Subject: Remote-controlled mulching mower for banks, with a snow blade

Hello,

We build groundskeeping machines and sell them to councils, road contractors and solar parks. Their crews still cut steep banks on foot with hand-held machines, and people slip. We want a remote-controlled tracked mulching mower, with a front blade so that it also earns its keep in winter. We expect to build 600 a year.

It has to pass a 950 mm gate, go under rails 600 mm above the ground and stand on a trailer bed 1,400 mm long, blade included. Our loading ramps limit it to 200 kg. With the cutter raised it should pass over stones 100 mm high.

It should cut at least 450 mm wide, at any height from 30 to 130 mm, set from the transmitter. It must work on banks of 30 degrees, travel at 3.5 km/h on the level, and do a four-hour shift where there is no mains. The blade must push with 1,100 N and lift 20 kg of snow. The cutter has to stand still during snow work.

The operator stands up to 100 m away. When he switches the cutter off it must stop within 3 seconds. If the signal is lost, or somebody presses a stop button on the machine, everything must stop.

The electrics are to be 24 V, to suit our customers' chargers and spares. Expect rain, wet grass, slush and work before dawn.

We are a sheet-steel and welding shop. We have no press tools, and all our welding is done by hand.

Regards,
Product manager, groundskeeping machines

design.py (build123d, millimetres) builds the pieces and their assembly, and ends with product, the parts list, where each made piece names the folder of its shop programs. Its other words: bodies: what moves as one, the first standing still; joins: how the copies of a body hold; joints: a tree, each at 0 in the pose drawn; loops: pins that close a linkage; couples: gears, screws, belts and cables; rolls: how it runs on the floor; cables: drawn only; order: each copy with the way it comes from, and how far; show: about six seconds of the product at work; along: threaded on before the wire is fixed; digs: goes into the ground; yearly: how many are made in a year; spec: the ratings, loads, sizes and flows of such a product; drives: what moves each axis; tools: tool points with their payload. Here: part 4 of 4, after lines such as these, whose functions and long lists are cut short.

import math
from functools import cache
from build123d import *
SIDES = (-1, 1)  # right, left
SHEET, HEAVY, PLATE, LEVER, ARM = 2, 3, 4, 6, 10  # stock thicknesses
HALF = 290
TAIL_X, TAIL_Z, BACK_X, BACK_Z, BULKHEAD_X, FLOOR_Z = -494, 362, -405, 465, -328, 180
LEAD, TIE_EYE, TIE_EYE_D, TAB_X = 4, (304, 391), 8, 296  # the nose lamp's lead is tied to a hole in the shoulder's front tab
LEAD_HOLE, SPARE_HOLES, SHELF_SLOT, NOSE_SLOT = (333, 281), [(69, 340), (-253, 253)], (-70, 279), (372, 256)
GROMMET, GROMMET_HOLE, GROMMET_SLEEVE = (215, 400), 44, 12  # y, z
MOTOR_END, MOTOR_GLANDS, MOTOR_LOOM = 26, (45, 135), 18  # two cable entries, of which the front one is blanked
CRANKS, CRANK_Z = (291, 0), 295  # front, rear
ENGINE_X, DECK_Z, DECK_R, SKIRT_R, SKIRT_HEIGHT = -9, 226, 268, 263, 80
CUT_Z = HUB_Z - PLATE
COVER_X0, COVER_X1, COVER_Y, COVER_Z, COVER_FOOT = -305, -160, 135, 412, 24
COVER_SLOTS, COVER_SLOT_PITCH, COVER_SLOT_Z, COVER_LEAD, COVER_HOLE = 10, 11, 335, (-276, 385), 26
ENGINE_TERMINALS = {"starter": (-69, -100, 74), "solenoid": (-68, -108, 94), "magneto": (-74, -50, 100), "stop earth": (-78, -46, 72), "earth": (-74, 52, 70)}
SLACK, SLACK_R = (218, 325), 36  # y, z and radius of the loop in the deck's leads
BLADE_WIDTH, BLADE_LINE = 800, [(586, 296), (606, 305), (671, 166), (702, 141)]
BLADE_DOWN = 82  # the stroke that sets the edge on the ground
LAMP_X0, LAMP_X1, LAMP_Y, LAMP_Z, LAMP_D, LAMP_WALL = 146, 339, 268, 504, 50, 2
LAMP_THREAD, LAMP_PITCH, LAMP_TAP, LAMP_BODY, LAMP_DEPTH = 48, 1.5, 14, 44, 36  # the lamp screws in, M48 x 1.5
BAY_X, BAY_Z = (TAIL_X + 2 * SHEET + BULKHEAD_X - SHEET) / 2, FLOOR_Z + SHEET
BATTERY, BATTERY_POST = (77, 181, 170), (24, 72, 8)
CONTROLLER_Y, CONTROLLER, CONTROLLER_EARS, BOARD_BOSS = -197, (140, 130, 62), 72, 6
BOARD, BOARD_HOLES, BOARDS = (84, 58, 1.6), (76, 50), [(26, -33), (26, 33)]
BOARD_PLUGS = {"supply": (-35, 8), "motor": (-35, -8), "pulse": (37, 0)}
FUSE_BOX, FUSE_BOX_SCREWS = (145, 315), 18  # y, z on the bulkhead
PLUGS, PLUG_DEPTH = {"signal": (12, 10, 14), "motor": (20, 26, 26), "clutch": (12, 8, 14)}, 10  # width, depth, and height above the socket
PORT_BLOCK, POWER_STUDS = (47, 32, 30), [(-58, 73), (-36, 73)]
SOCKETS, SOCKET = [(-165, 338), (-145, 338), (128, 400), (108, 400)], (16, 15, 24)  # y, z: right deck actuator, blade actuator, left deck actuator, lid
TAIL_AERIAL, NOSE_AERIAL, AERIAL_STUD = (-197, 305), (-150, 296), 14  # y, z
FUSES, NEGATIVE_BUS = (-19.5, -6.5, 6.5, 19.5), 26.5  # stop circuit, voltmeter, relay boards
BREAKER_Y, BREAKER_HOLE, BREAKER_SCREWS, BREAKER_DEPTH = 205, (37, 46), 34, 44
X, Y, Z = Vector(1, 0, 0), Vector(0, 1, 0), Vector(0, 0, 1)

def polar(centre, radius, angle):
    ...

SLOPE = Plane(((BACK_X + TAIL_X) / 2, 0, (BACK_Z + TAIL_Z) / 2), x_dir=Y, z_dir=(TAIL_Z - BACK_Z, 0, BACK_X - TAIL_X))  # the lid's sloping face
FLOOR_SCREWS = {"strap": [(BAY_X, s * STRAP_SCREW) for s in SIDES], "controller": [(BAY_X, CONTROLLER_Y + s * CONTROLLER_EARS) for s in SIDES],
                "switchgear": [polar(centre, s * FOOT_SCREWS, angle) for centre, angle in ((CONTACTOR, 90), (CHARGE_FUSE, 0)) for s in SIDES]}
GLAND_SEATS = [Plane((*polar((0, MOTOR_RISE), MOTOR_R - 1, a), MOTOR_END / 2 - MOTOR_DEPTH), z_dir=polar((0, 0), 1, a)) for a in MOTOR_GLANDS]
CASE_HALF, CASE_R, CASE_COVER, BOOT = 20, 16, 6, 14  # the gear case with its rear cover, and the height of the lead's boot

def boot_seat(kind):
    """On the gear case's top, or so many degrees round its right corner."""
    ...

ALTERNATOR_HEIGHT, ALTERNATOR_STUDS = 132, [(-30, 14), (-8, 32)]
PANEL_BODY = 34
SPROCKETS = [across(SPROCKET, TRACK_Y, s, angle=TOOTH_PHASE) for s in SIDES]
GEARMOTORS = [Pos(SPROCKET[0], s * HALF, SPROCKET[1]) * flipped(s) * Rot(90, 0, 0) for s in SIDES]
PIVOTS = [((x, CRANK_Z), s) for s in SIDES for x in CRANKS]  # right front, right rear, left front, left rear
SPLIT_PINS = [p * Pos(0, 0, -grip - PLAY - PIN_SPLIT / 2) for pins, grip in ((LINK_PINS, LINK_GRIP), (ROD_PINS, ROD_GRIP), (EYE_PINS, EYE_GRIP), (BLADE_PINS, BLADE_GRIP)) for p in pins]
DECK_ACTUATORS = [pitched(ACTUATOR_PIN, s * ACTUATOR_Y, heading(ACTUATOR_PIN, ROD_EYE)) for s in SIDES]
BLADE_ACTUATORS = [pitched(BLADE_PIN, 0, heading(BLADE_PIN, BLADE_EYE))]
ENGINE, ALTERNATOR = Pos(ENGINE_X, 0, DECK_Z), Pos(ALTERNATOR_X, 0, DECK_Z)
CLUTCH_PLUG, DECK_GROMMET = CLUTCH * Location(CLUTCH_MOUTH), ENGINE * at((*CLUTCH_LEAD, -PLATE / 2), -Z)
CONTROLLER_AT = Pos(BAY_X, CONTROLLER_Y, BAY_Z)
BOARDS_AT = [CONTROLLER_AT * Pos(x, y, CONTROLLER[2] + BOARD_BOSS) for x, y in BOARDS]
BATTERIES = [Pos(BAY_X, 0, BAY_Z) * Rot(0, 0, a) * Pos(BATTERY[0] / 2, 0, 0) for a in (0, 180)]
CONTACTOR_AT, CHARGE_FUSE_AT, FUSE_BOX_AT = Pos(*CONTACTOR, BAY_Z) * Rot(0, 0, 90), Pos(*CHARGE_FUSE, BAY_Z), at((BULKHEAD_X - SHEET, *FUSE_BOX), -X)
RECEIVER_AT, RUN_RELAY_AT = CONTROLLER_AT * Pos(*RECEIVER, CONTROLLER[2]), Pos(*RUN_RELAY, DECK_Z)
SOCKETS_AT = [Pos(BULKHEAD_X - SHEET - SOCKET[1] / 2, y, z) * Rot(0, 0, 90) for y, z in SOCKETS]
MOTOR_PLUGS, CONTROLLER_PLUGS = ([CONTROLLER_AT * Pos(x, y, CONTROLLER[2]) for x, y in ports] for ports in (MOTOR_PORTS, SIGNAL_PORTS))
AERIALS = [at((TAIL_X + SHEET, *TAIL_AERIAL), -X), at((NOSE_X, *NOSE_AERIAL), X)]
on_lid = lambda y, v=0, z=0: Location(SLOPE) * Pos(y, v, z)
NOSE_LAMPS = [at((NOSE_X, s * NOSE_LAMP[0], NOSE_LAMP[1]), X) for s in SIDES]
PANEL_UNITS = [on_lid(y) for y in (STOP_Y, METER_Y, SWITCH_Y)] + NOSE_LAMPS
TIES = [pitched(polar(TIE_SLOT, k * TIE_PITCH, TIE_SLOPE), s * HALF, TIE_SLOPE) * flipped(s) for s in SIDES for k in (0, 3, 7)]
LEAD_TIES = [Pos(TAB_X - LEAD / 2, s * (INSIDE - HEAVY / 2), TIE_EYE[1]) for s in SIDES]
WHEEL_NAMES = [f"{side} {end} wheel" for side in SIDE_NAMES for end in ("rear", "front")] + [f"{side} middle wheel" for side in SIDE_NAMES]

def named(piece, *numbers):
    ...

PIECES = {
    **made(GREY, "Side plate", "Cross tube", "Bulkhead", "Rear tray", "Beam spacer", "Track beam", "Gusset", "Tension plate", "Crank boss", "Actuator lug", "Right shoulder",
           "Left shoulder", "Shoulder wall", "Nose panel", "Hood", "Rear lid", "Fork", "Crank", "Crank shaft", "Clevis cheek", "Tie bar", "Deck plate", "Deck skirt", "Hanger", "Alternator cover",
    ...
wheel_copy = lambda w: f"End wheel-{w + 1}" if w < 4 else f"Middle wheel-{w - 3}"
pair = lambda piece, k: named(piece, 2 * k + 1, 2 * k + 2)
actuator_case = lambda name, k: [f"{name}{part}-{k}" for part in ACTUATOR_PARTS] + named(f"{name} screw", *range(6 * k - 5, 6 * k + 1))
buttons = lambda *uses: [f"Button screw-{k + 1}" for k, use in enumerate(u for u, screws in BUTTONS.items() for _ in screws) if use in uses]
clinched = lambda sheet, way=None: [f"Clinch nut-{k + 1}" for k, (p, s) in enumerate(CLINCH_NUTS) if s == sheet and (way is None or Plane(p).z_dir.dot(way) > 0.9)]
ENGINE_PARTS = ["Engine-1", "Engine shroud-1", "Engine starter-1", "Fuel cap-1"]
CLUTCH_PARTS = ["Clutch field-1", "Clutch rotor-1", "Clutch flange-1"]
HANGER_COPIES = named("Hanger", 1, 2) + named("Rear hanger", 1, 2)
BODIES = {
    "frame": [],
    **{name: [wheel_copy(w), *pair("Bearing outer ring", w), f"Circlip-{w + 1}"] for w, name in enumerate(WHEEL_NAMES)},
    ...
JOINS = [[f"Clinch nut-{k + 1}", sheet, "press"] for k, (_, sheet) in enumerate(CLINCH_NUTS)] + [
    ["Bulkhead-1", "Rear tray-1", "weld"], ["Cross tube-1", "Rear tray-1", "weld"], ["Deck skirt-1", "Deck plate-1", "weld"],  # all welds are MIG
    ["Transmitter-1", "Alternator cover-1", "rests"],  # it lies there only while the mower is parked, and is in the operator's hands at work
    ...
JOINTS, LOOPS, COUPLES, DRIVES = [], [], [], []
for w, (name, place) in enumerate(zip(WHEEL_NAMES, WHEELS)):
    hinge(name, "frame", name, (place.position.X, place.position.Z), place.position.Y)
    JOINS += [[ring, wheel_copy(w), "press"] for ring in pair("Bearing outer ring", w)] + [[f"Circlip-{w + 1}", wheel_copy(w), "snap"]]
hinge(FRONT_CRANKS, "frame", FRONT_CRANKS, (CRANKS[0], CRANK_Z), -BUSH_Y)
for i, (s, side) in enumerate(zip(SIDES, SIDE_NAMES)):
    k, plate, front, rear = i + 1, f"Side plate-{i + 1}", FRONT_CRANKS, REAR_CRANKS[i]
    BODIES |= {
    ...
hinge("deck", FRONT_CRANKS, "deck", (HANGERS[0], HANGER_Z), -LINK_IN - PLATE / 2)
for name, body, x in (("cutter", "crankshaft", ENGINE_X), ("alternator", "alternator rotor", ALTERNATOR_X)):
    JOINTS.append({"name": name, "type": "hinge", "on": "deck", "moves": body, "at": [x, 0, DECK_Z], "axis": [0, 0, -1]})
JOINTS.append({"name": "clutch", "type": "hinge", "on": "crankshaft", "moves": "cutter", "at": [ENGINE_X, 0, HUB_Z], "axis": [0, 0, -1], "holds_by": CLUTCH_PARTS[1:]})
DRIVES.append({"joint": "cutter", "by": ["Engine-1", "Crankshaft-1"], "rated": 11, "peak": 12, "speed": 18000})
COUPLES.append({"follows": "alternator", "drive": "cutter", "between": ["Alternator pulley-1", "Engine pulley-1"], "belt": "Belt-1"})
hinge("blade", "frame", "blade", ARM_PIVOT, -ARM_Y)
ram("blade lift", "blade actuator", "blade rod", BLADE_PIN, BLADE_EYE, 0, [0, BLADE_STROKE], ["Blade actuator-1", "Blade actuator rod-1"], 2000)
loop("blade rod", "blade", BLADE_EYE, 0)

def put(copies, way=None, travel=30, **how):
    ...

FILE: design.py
def group(name, steps, way, travel):
    return [{"group": name, "steps": steps}, put("@" + name, way, travel)]


def split_pin(k):
    return put(f"Split pin-{k}", -Plane(SPLIT_PINS[k - 1]).x_dir, 16)


def pinned(pin, split, way, travel):
    return [put(pin, way, travel), split_pin(split)]


def wheel_steps(w, out):
    inner, outer = ([f"Bearing outer ring-{2 * w + k}", f"Bearing inner ring-{2 * w + k}"] for k in (1, 2))
    return [put(wheel_copy(w)), put(inner, out, 50), put(f"Bearing spacer-{w + 1}", out, 35), put(outer, out, 25), put(f"Circlip-{w + 1}", out, 10)]


# Clinch nuts are pressed into the loose sheets, and are masked when the weldment is coated.
ORDER = [put("Side plate-1"), put(named("Cross tube", 1, 2), Y),
         *group("tray", [put("Rear tray-1"), *[put(clinched("Rear tray-1", way), way, 10) for way in (X, -Z)]], Z, 300),
         *group("bulkhead", [put("Bulkhead-1"), put(clinched("Bulkhead-1"), -X, 10)], X, 30), put("Side plate-2", Y)]
for i, out in enumerate((-Y, Y)):  # the frame is welded
    ORDER += [put(f"Beam spacer-{i + 1}", out), *group(f"beam {i + 1}", [put(f"Track beam-{i + 1}"), put(pair("Tension plate", i), -Z, 75)], out, 30),
              put([f"Gusset-{i + 1}", f"Front gusset-{i + 1}"], out, 120), put([*pair("Crank boss", i), *pair("Side rib", i), f"Actuator lug-{i + 1}"], -out)]
for k, s in enumerate(SIDES, 1):
    wall = f"Splash wall-{k}"
    ORDER += [{"group": f"wall {k}", "steps": [put(wall), put(clinched(wall), -X, 10)]}, put(f"@wall {k}", path=[[0, 0, -35], [0, -140 * s, 0], [0, 0, 255]])]
ORDER += [put(buttons("splash"), X, 12), put("Fuse box-1", -X), put(named("Fuse box screw", 1, 2), X, 12)]
# Each wheel goes in with its spacers threaded on a short dummy pin, which the axle then pushes out.
for i, out in enumerate((-Y, Y)):  # running gear and lift
    k = i + 1
    ORDER += [put(pair("Bush", i), -out, 35), put([f"Gearmotor-{k}", f"Gearmotor shaft-{k}"], out, 140), put(named("Motor screw", *range(4 * i + 1, 4 * i + 5)), out),
              put(named("Lock nut M8", *range(4 * i + 1, 4 * i + 5)), -out, 15), put(f"Sprocket key-{k}", Plane(SPROCKETS[i]).x_dir, 10), put(f"Sprocket-{k}", out, 65),
              put(f"Sprocket washer-{k}", out), put(f"Sprocket nut-{k}", out)]
    for w, way in ((2 * i, -X), (2 * i + 1, X)):
        ORDER += [*group(f"fork {w + 1}", [put(f"Fork-{w + 1}"), put(f"Tension rod-{w + 1}", -way, 10), put(f"Tension nut-{w + 5}", -way, 62),
                                          put(f"Tension nut-{w + 1}", -way, 50)], way, 250),
                  *group(WHEEL_NAMES[w], wheel_steps(w, out) + [put(f"Wheel spacer-{2 * w + 1}", out, 10), put(f"Wheel spacer-{2 * w + 2}", -out, 10)], way, 130)]
    ORDER += group(WHEEL_NAMES[4 + i], wheel_steps(4 + i, out) + [put(f"Wide spacer-{2 * i + 1}", out, 10), put(f"Wide spacer-{2 * i + 2}", -out, 10)], -Z, 90)
    wheels = (2 * i, 2 * i + 1, 4 + i)
    ORDER += [put([f"Axle-{w + 1}" for w in wheels], out, 90)]
    ORDER += [put([f"{piece}-{2 * w + end}" for w in wheels], way, 24) for end, way in ((1, out), (2, -out)) for piece in ("Axle ring", "Axle washer", "Axle bolt")]
    for c, cheek in ((2 * i + 1, [put(f"Clevis cheek-{k}", out)]), (2 * i + 2, [])):
        ORDER += [*group(f"crank {c}", [put(f"Crank-{c}"), put(f"Crank shaft-{c}", out, 15), *cheek], -out, 65), put(f"Shaft split pin-{c}", -X, 26)]
    ORDER += [put(f"Tie bar-{k}", -out), put(f"Link pin-{4 + k}", -out, 24), put(f"Washer M10-{k}", out, 12), split_pin(4 + k),
              put([*actuator_case("Deck actuator", k), f"Deck actuator rod-{k}"], path=[[16, 0, 0], [0, 0, 160]]), put(f"Eye spacer-{k}", -X, 36), put(f"Eye spacer-{2 + k}", Z, 26),
              *pinned(f"Eye pin-{k}", 8 + k, out, 55), *pinned(f"Rod pin-{k}", 6 + k, -out, 70),
              put(f"Track-{k}", in_place="wound")]  # the endless track is worked over the wheels with both forks drawn in
ORDER += group("torsion tube", [put("Torsion tube-1"), put("Torsion plate-1", -Y), put("Torsion plate-2", Y)], -Z, 180)
for i, out in enumerate((-Y, Y)):
    ORDER += [put(pair("Torsion bolt", i), -out), put(pair("Lock nut M8", 5 + i), out, 15)]
ORDER += group("deck", [
    put("Deck plate-1"), *[put(clinched("Deck plate-1", way), way, 10) for way in (Z, -Z)], put("Deck skirt-1", -Z), put(HANGER_COPIES, Z), put("Clutch stop-1", -Z),
    put("Deck grommet-1", Z, 20), put([*ENGINE_PARTS, "Crankshaft-1"], Z, 70),
    put(["Alternator-1", "Alternator shaft-1"], Z, 60), put(named("Washer M8", 1, 2, 3, 4, 5), -Z), put(named("Deck bolt", 1, 2, 3, 4, 5), -Z), put(["Engine key-1", "Alternator key-1"], X, 10),
    put(["Engine pulley-1", "Alternator pulley-1"], -Z, 60), put("Pulley washer-1", -Z), put("Pulley nut-1", -Z),
    put("Belt-1", in_place="wound"),  # the endless belt is laid on with the alternator swung in
    put(CLUTCH_PARTS, -Z, 46), put("Cutter washer-1", -Z), put("Cutter bolt-1", -Z, 42), put("Clutch plug-1", -X, 15), put("Deck loom tie-1", in_place="tied"),
    put("Belt guard-1", -Z, 85), put(buttons("guard"), -Z, 15), put("Run relay-1", Z, 50), put(buttons("relay"), Z, 15),
    put("Cutter-1", -Z), put(named("Driving washer", 1, 2), -Z), put(named("Driving bolt", 1, 2), -Z),
    put("Alternator cover-1", Z, 190), put("Cover grommet-1", Y, 16), put("Cover loom tie-1", in_place="tied"), put(buttons("cover"), Z, 15)], -Z, 340)
for k, ((x, _), s) in enumerate(PIVOTS, 1):
    ORDER += [put(f"Link pin-{k}", path=[[0, -24 * s, 0], [100 * (x == CRANKS[1]) + 5, 0, 0], [0, 0, 250]]), split_pin(k)]
ORDER += [put(named("Rivet nut", 1, 2, 3, 4), -X, 15), put("Rear flap-1", -X), put("Flap strip-1", -X), put(named("Flap bolt", 1, 2, 3, 4), -X),
          put("Wall pad-1", X), put("Wall pad-2", -X), put("Battery-1", path=[[-30, 0, 0], [0, 0, 290]]), put("Battery-2", Z, 290),
          *group("strap", [put("Battery strap-1"), put("Battery pad-1", -Z), put("Battery pad-2", Y), put("Battery pad-3", -Y)], Z, 290),
          put("Controller-1", Z, 290), put("Contactor-1", path=[[0, 0, 20], [12, 0, 0], [0, 0, 270]]), put("Charge fuse-1", path=[[0, 0, 60], [0, -10, 0], [0, 0, 230]]),
          put(buttons(*FLOOR_SCREWS), Z, 15), put([*named("Relay board", 1, 2), "Receiver-1"], Z), put(named("Board screw", *range(1, 9)), Z, 10),
          put("Breaker-1", path=[list(SLOPE.z_dir * -50), [0, -75, 0], [0, 0, 160]]), put(named("Breaker screw", 1, 2), SLOPE.z_dir, 15), put("Aerial-1", -X), put("Panel nut-6", X, 15),
          put(named("Grommet", 1, 2), X, 16), put(named("Socket", 1, 2, 3, 4), -X), put([*named("Plug", *range(1, 8)), *named("Motor plug", 1, 2)], Z, 15),
          put([*named("Cable tie", *range(1, 7)), *named("Loom tie", 1, 2)], in_place="tied"),
          *group("lid", [put("Rear lid-1"), put(["Stop button-1", "Voltmeter-1", "Main switch-1"], SLOPE.z_dir, 40), put(named("Panel nut", 1, 2, 3), -SLOPE.z_dir, 35)], Z, 135),
          put(buttons("lid front"), X, 12), put(buttons("lid rear"), -X, 12),
          *group("nose", [put("Nose panel-1"), put(clinched("Nose panel-1"), -X, 10), put([*named("Nose lamp", 1, 2), "Aerial-2"], X, 40), put(named("Panel nut", 4, 5, 7), -X, 35)], X, 90)]
for i, (out, side) in enumerate(zip((-Y, Y), ("Right", "Left"))):
    k, cover = i + 1, f"{side} shoulder-1"
    ORDER += [put(pair("Washer M6", 7 + i), out), put(pair("Nose bolt", i), out), put(pair("Lock nut M6", 2 + i), -out, 12),
              *group(f"{side} shoulder", [put(cover), *[put(clinched(cover, way), way, 8) for way in (Y, -Y, -Z)], put(f"Shoulder wall-{k}", X)], Z, 160),
              put(pair("Washer M6", i), out), put(pair("Cap screw", i), out), put(f"Lead tie-{k}", in_place="tied")]
ORDER += [put("Hood-1", Z, 160), put(buttons("hood top"), Z, 15), put(buttons("hood lip"), X, 15),
          put("Front curtain-1", X), put("Front curtain-2", X), put("Flap strip-2", X), put(named("Flap bolt", 5, 6, 7, 8), X)]
for i, out in enumerate((-Y, Y)):
    k = i + 1
    ORDER += [*group(f"lamp {k}", [put(f"Lamp bracket-{k}"), put(pair("Lamp post", i), Z), put(f"Lamp tube-{k}", Z), put(f"Spot lamp-{k}", X, 40), put(f"Tube plug-{k}", -X)], Z, 30),
              put(pair("Washer M6", 5 + i), out), put(pair("Lamp screw", i), out), put(pair("Lock nut M6", i), -out, 12)]
ORDER += [*group("bridge", [put("Bridge tube-1"), put("Bridge lug-1", -Y, 210), put("Bridge lug-2", Y, 210), put("Bridge plate-1", -Y), put("Bridge plate-2", Y)], Z, 80),
          *[put(named(piece, *range(5 + 3 * i, 8 + 3 * i)), way) for i, way in enumerate((Y, -Y)) for piece in ("Washer M6", "Cap screw")],
          put([*actuator_case("Blade actuator", 1), "Blade actuator rod-1"], Plane(BLADE_ACTUATORS[0]).x_dir), *pinned("Blade pin-1", 11, -Y, 45),
          *group("blade", [put("Blade-1"), put([*named("Blade arm", 1, 2), *named("Blade lug", 1, 2)], -X), put("Arm sleeve-1", Y, 15), put("Arm sleeve-2", -Y, 15)], Plane(BLADE_ACTUATORS[0]).x_dir, 70)]
for k, out in ((1, -Y), (2, Y)):
    ORDER += [put(f"Washer M8-{5 + k}", out, 10), put(f"Arm bolt-{k}", out, 32), put(f"Lock nut M8-{8 + k}", -out, 15)]
ORDER += [*pinned("Blade pin-2", 12, -Y, 45), put(["Transmitter-1", "Transmitter knob-1"], Z, 50)]


def cable(d, finish, *stops):
    """A cable through stops: points on the frame, or (body, point, way), where a terminal, grommet or tie may set its way."""
    stops = [stop if isinstance(stop[0], str) else ("frame", stop, None) for stop in stops]
    points = [Vector(point) for _, point, _ in stops]
    legs = [(b - a) / (b - a).length ** 2 for a, b in zip(points, points[1:])]
    runs = [a + b for a, b in zip(legs, legs[1:])]
    ways = [run if way is None else way * math.copysign(1, way.dot(run)) for (_, _, way), run in zip(stops[1:], runs)]
    ways = [stops[0][2], *ways, -stops[-1][2]]
    return {"d": d, "finish": finish, "through": [[body, [round(v, 1) for v in p], [round(v, 3) for v in way.normalized()]] for (body, _, _), p, way in zip(stops, points, ways)]}


def terminal(place, point, way=None, body="frame"):
    """A cable's end at a point of a part. It leaves along the part's z, or the way that its lug is turned."""
    return body, (place * Pos(point)).position, Vector(way or Plane(place).z_dir)


def on(body, *points):
    return [(body, point, None) for point in points]


def through_bulkhead(s, y, z):
    """Forward through the grommet on side s, so far from its middle."""
    return [("frame", (BULKHEAD_X + x, s * (GROMMET[0] + y), GROMMET[1] + z), X) for x in (-GROMMET_SLEEVE, 3)]


def tied(s, y, z):
    """Along the side plate's top edge, through its three ties."""
    return [terminal(p, (0, y, z), Plane(p).x_dir) for p in TIES if p.position.Y * s > 0]


def slack_loop(x, z, through):
    """From the left grommet in the bulkhead into the alternator's cover, with slack for the deck's whole travel."""
    loop = [(COVER_LEAD[0] + x, *polar(SLACK, SLACK_R - z, angle)) for angle in (0, -60, -120, -180)]
    return [*through_bulkhead(1, *through), *loop, *[("deck", (COVER_LEAD[0] + x, COVER_Y + y, COVER_LEAD[1] + z), Y) for y in (3, -GROMMET_SLEEVE)]]


def plug(place, x=0, y=0, kind="signal"):
    return terminal(place, (x, y, PLUGS[kind][2]))


def actuator_lead(kind, place, body):
    return terminal(place * boot_seat(kind), (0, 0, BOOT), body=body)


PLUS, MINUS, LIVE, SWITCHED = 1, -1, -1, 1
battery_post = lambda k, pole, way: terminal(BATTERIES[k], (BATTERY_POST[0], pole * BATTERY_POST[1], BATTERY[2] + BATTERY_POST[2]), way)
breaker_in, breaker_out = (lambda pole, way, v=v: terminal(on_lid(BREAKER_Y), (-9 * pole, v, -2 * SHEET - BREAKER_DEPTH), way) for v in (28, -28))
contactor_stud = lambda side, way: terminal(CONTACTOR_AT, (12 * side, 0, 74), way)
contactor_coil = lambda pole: terminal(CONTACTOR_AT, (0, -15 * pole, 69))
charge_fuse = lambda s, way: terminal(CHARGE_FUSE_AT, (15 * s, 0, 32), way)
fuse_in, fuse_out = (lambda k, s=s: terminal(FUSE_BOX_AT, (27 * s, FUSES[k - 1], 14), Z * s) for s in SIDES)
negative_bus = lambda x: terminal(FUSE_BOX_AT, (x, NEGATIVE_BUS, 28))
power_stud = lambda pole, way: terminal(CONTROLLER_AT, (*POWER_STUDS[pole == PLUS], CONTROLLER[2] + 12), way)
socket = lambda place, x=0: terminal(place, (x, 0, -SOCKET[2]), -Z)
board_plug = lambda k, name: terminal(BOARDS_AT[k], (*BOARD_PLUGS[name], BOARD[2]))
receiver_pin = lambda x: terminal(RECEIVER_AT, (x, -17, 19))
aerial_socket = lambda s: terminal(RECEIVER_AT, (8 * s, 17, 21))
back_of = lambda place, x=0, depth=PANEL_BODY: terminal(place, (x, 0, -depth), -Plane(place).z_dir)
motor_gland = lambda i: terminal(GEARMOTORS[i] * Location(GLAND_SEATS[1 - i]), (0, 0, 0))
alternator_stud = lambda pole, way: terminal(ALTERNATOR, (*ALTERNATOR_STUDS[pole == MINUS], ALTERNATOR_HEIGHT + 10), way, "deck")
engine_terminal = lambda name: terminal(ENGINE, ENGINE_TERMINALS[name], -X, "deck")
relay_pin = lambda x, y: terminal(RUN_RELAY_AT, (x, y, 42), body="deck")
RIGHT_SOCKET, BLADE_SOCKET, LEFT_SOCKET, LID_SOCKET = SOCKETS_AT
STOP_PORT, ENGINE_PORT, LAMP_PORT = CONTROLLER_PLUGS
STOP_BUTTON, VOLTMETER, MAIN_SWITCH = PANEL_UNITS[:3]
RED, DARK, WHITE = "red rubber", "black rubber", "white plastic"

# Rails:  24 V: two 12 V 24 Ah batteries in series. The alternator stays on them, ahead of the breaker, and charges at 28 V, 50 A through a 70 A fuse, in 10 mm2.
#         24 V, 125 A: through the two-pole breaker to the contactor, in 25 mm2. The breaker passes the tracks' peak of 160 A for some minutes.
#         24 V, 200 A switched: the contactor feeds the controller and fuses 2 to 4, of 10 A each, for the voltmeter and the two relay boards.
#         24 V, 10 A, the stop circuit: fuse 1, main switch and the stop button's NC contact in series, to the contactor's coil and the controller's run contact.
#         5 V, 1 A: the controller feeds the receiver.
# Engine stop: the run relay on the deck earths the magneto by its NC contact. The engine fires only while the stop circuit holds that relay in through the run contact,
#         which the radio's signal keeps closed. Main switch, stop button, breaker, fuse 1, a lost signal, an open lid plug or a broken lead each stop engine and tracks.
# Cutter clutch, 1.7 A: a relay output of the controller, on the radio's cutter channel, by a core of the engine's loom; it returns through the run relay's NO contact to earth.
#         Without current its springs brake the cutter: when that channel is off, and whenever the run relay drops. After a stop or a start the channel must be switched off and on again.
# Track motors, their Hall sensors and spring brakes: the controller's two 80 A bridges and brake outputs, by one loom each of 3 x 10 mm2 and seven thin cores.
#         Mowing on the level takes about 15 A, and so 0.8 kW of the engine; the batteries give what a climb or a turn takes beyond 50 A.
# Deck actuators, 2 x 2.1 A: relay board 1.  Blade actuator, 2.5 A: relay board 2.  Their limit switches are inside them.
# Four lamps and the engine's starter solenoid: the controller's relay outputs. Its fan is wired inside it.
CABLES = [
    # traction
    cable(10, DARK, battery_post(0, MINUS, (-4, 0, 1)), (BAY_X, -BATTERY_POST[1], 365), battery_post(1, PLUS, (4, 0, 1))),
    cable(10, RED, battery_post(0, PLUS, (-3, 4, 1)), breaker_in(PLUS, (3, -4, 0))),
    cable(10, DARK, battery_post(1, MINUS, (1, 2, 0)), breaker_in(MINUS, (0, -4, -3))),
    cable(10, RED, breaker_out(PLUS, (0, 0, -1)), contactor_stud(LIVE, (0, 0, 1))),
    cable(10, RED, contactor_stud(SWITCHED, (-2, -3, 4)), (-411, 156, 350), (-405, 106, 393), (-388, -98, 391), power_stud(PLUS, (1, 0, 2))),
    cable(10, DARK, breaker_out(MINUS, (3, -4, 0)), (-362, 73, 416), (-410, -58, 392), (-444, -101, 344), power_stud(MINUS, (1, 1, 4))),
    cable(MOTOR_LOOM, WHITE, plug(MOTOR_PLUGS[0], kind="motor"), (-401, -166, 367), *through_bulkhead(-1, -7, -4), motor_gland(0)),
    cable(MOTOR_LOOM, WHITE, plug(MOTOR_PLUGS[1], kind="motor"), (-399, -53, 411), (-430, 135, 375), *through_bulkhead(1, -7, -4), motor_gland(1)),
    # charging and starting
    cable(7, RED, battery_post(0, PLUS, (-4, 3, 0)), (-394, 105, 346), charge_fuse(-1, (0, 0, 1))),
    cable(7, WHITE, charge_fuse(1, (-1, 2, 4)), (-375, 218, 382), *slack_loop(-4, -2.5, (7, -12)), alternator_stud(PLUS, (-1, 4, 1))),
    cable(7, WHITE, battery_post(1, MINUS, (4, 3, 0)), (-422, 155, 345), (-397, 221, 376), *slack_loop(4, -2.5, (12.5, -6)), alternator_stud(MINUS, (-2, 4, 1))),
    cable(7, RED, alternator_stud(PLUS, (2, -4, 1)), *on("deck", (-189, -72, 348)), engine_terminal("starter")),
    cable(7, DARK, alternator_stud(MINUS, (2, 1, 0)), *on("deck", (-161, 53, 334)), engine_terminal("earth")),
    # the fuses' feeds and the negative bus
    cable(4, RED, contactor_stud(LIVE, (2, -4, -1)), (-352, 149, 254), fuse_in(1)),
    *[cable(4, RED, contactor_stud(SWITCHED, (2, -1, 1)), (-350, 215, 262), (-344, FUSE_BOX[0] + FUSES[k - 1] + 22, 258), fuse_in(k)) for k in (2, 3, 4)],
    cable(5, DARK, breaker_out(MINUS, (-1, -1, -4)), (-401, 198, 354), negative_bus(8)),
    # stop circuit; the lid's leads are long enough to lift it by 200 and pull their plug
    cable(3, RED, fuse_out(1), socket(LID_SOCKET, -3)),
    cable(3, DARK, plug(LID_SOCKET, 3), (-353, 67, 444), (-375, -40, 440), (-377, 20, 379), back_of(MAIN_SWITCH, 4)),
    cable(3, DARK, back_of(MAIN_SWITCH, -4), (-392, 59, 367), (-374, -102, 377), back_of(STOP_BUTTON, 4)),
    cable(3, DARK, back_of(STOP_BUTTON, -4), (-390, -183, 410), (-372, -150, 445), (-354, 51, 427), plug(LID_SOCKET)),
    cable(3, DARK, socket(LID_SOCKET), (-368, 147, 332), contactor_coil(PLUS)),
    cable(3, DARK, contactor_coil(MINUS), negative_bus(-8)),
    cable(3, DARK, contactor_coil(PLUS), (-399, 148, 350), (-413, 67, 371), (-454, -97, 349), plug(STOP_PORT)),
    cable(5, WHITE, plug(ENGINE_PORT), (-395, -59, 420), (-404, 154, 431), *slack_loop(0, 4.5, (5.5, -3)), *on("deck", (-264, 0, 385), (-230, -93, 333)), relay_pin(-8, 0)),
    cable(3, DARK, relay_pin(8, 8), *on("deck", (-170, -84, 315)), engine_terminal("magneto")),
    cable(3, DARK, relay_pin(8, 0), *on("deck", (-173, -90, 299)), engine_terminal("stop earth")),
    cable(3, RED, relay_pin(0, -8), *on("deck", (-172, -112, 314)), engine_terminal("solenoid")),  # this core only passes the relay's socket

    cable(5, DARK, relay_pin(0, 8), *on("deck", (-186, -76, 292), (-146, -30, 280)), *[terminal(DECK_GROMMET, (0, 0, z), body="deck") for z in (-GROMMET_SLEEVE, PLATE)],
          terminal(CLUTCH_PLUG, (0, 0, PLUGS["clutch"][2]), body="deck")),
    # voltmeter
    cable(3, RED, fuse_out(2), socket(LID_SOCKET, 3)),
    cable(3, DARK, plug(LID_SOCKET, -3), (-343, 70, 441), (-370, -70, 430), (-387, -48, 384), back_of(VOLTMETER)),
    # radio
    cable(3, DARK, terminal(CONTROLLER_AT, (-15, 0, CONTROLLER[2])), (-441, -191, 284), receiver_pin(-7)),
    cable(3, DARK, receiver_pin(0), (-400, -206, 306), board_plug(0, "pulse")),
    cable(3, DARK, receiver_pin(7), (-398, -173, 303), board_plug(1, "pulse")),
    cable(3, DARK, aerial_socket(-1), (-465, -193, 304), back_of(AERIALS[0], depth=AERIAL_STUD)),
    cable(3, DARK, aerial_socket(1), (-399, -190, 400), *through_bulkhead(-1, -4, 12), *tied(-1, 13, 19.5), (65, -277, 412), (255, -262, 412), (322, -238, 365),
          back_of(AERIALS[1], depth=AERIAL_STUD)),
    # actuators
    cable(5, RED, fuse_out(3), (-384, 82, 415), (-406, -88, 427), (-419, -178, 371), board_plug(0, "supply")),
    cable(5, RED, fuse_out(4), (-396, 17, 412), (-429, -101, 366), (-428, -130, 333), board_plug(1, "supply")),
    cable(5, DARK, board_plug(0, "motor"), (-382, -206, 283), socket(RIGHT_SOCKET)),
    cable(5, DARK, board_plug(0, "motor"), (-368, -129, 395), (-371, -49, 405), (-370, 63, 355), socket(LEFT_SOCKET)),
    cable(5, DARK, board_plug(1, "motor"), (-380, -159, 283), socket(BLADE_SOCKET)),
    cable(5, DARK, plug(BLADE_SOCKET), (-377, -190, 397), *through_bulkhead(-1, 5.5, -3), *tied(-1, 8, 18), (18, -274, 428), (56, -268, 455), (200, -235, 453), (262, -170, 446), (300, -70, 446),
          (350, -30, 450), *on("blade actuator", (446, -58, 457)), actuator_lead("blade", BLADE_ACTUATORS[0], "blade actuator")),
    cable(6, WHITE, plug(RIGHT_SOCKET), (-371, -190, 400), *through_bulkhead(-1, 11, 5), *tied(-1, 8, 10), (51, -274, 439), actuator_lead("deck", DECK_ACTUATORS[0], "right actuator")),
    cable(6, WHITE, plug(LEFT_SOCKET), (-363, 158, 451), (-379, 209, 426), *through_bulkhead(1, 11, 5), *tied(1, 8, 10), (51, 273, 439), actuator_lead("deck", DECK_ACTUATORS[1], "left actuator")),
]
for i, s in enumerate(SIDES):  # lamps
    inside = lambda z: [(-420, -165, 362 + z), (-380, -205, 404 + z)] if s < 0 else [(-412, -92, 395 + z), (-385, 0, 432 + z), (-372, 185, 430 + z)]
    CABLES += [
        cable(3, DARK, plug(LAMP_PORT, 2, 3 * s), *inside(5), *through_bulkhead(s, 2, 13), *tied(s, 14, 16), (16, s * 272, 424), (46, s * 269, 454), (95, s * LAMP_Y, 476),
              ("frame", (LAMP_X0 - 5, s * LAMP_Y, LAMP_Z - 15), X), terminal(Pos(LAMP_X1 - LAMP_DEPTH, s * LAMP_Y, LAMP_Z), (0, 0, -8), -X)),
        cable(LEAD, DARK, plug(LAMP_PORT, -2, 3 * s), *inside(0), *through_bulkhead(s, 7, 12), *tied(s, 14, 11), (50, s * 276, 412), (150, s * 277, 424), (262, s * 277, 420),
              terminal(LEAD_TIES[i], (0, 0, 0)), (301, s * 292, 369), (313, s * 296, 343), (325, s * 297, 312), (LEAD_HOLE[0], s * (HALF - 2), LEAD_HOLE[1] + 2), (345, s * 252, 286), back_of(NOSE_LAMPS[i]))]

product = {
    "name": "Remote-controlled tracked mulching mower with front blade",
    "yearly": 600,
    "pieces": PIECES,
    "bodies": BODIES,
    "joins": JOINS,
    # Two settings are locked by their bolts and stand as fixed: each fork slides 25 in, and 7 (rear) or 17 (front) out, to tension the track,
    # and the alternator swings 15 degrees in to take the belt and 7 out to tension it
    "joints": JOINTS,
    "loops": LOOPS,
    "couples": COUPLES,
    "drives": DRIVES,
    "tools": [{"on": "Cutter-1", "at": [ENGINE_X, 0, CUT_Z], "payload_kg": 0},
              {"on": "Blade-1", "at": [BLADE_LINE[-1][0], 0, BLADE_LINE[-1][1]], "payload_kg": 20}],
    "digs": ["Blade-1"],  # the end of the stroke presses it into the ground, or lifts the nose
    "rolls": {"along": [1, 0, 0], "wheels": [[name, wheel_copy(w)] for w, name in enumerate(WHEEL_NAMES[:4])], "driven_by": "right rear wheel"},
    "cables": CABLES,
    "order": ORDER,
    "show": [{"move": {"right deck lift": -40, "left deck lift": -40, "cutter": 720, "clutch": -720}, "seconds": 1.5}, {"light": True, "seconds": 0.3},
             {"move": {"right track": 360, "left track": 360, "cutter": 2880}, "seconds": 2, "steady": True},
             {"move": {"right deck lift": 0, "left deck lift": 0, "blade lift": BLADE_DOWN}, "seconds": 1.5},
             {"move": {"right track": 540, "left track": 540, "cutter": 3600, "clutch": -1440}, "seconds": 1}, {"move": {"blade lift": 0}, "seconds": 1}],
    "spec": {"grams": 160000, "volts": 24,
             "loads": [{"on": "Blade-1", "newtons": 1100, "way": [-1, 0, 0], "at": [BLADE_LINE[2][0], 0, BLADE_LINE[2][1]]}]},
}
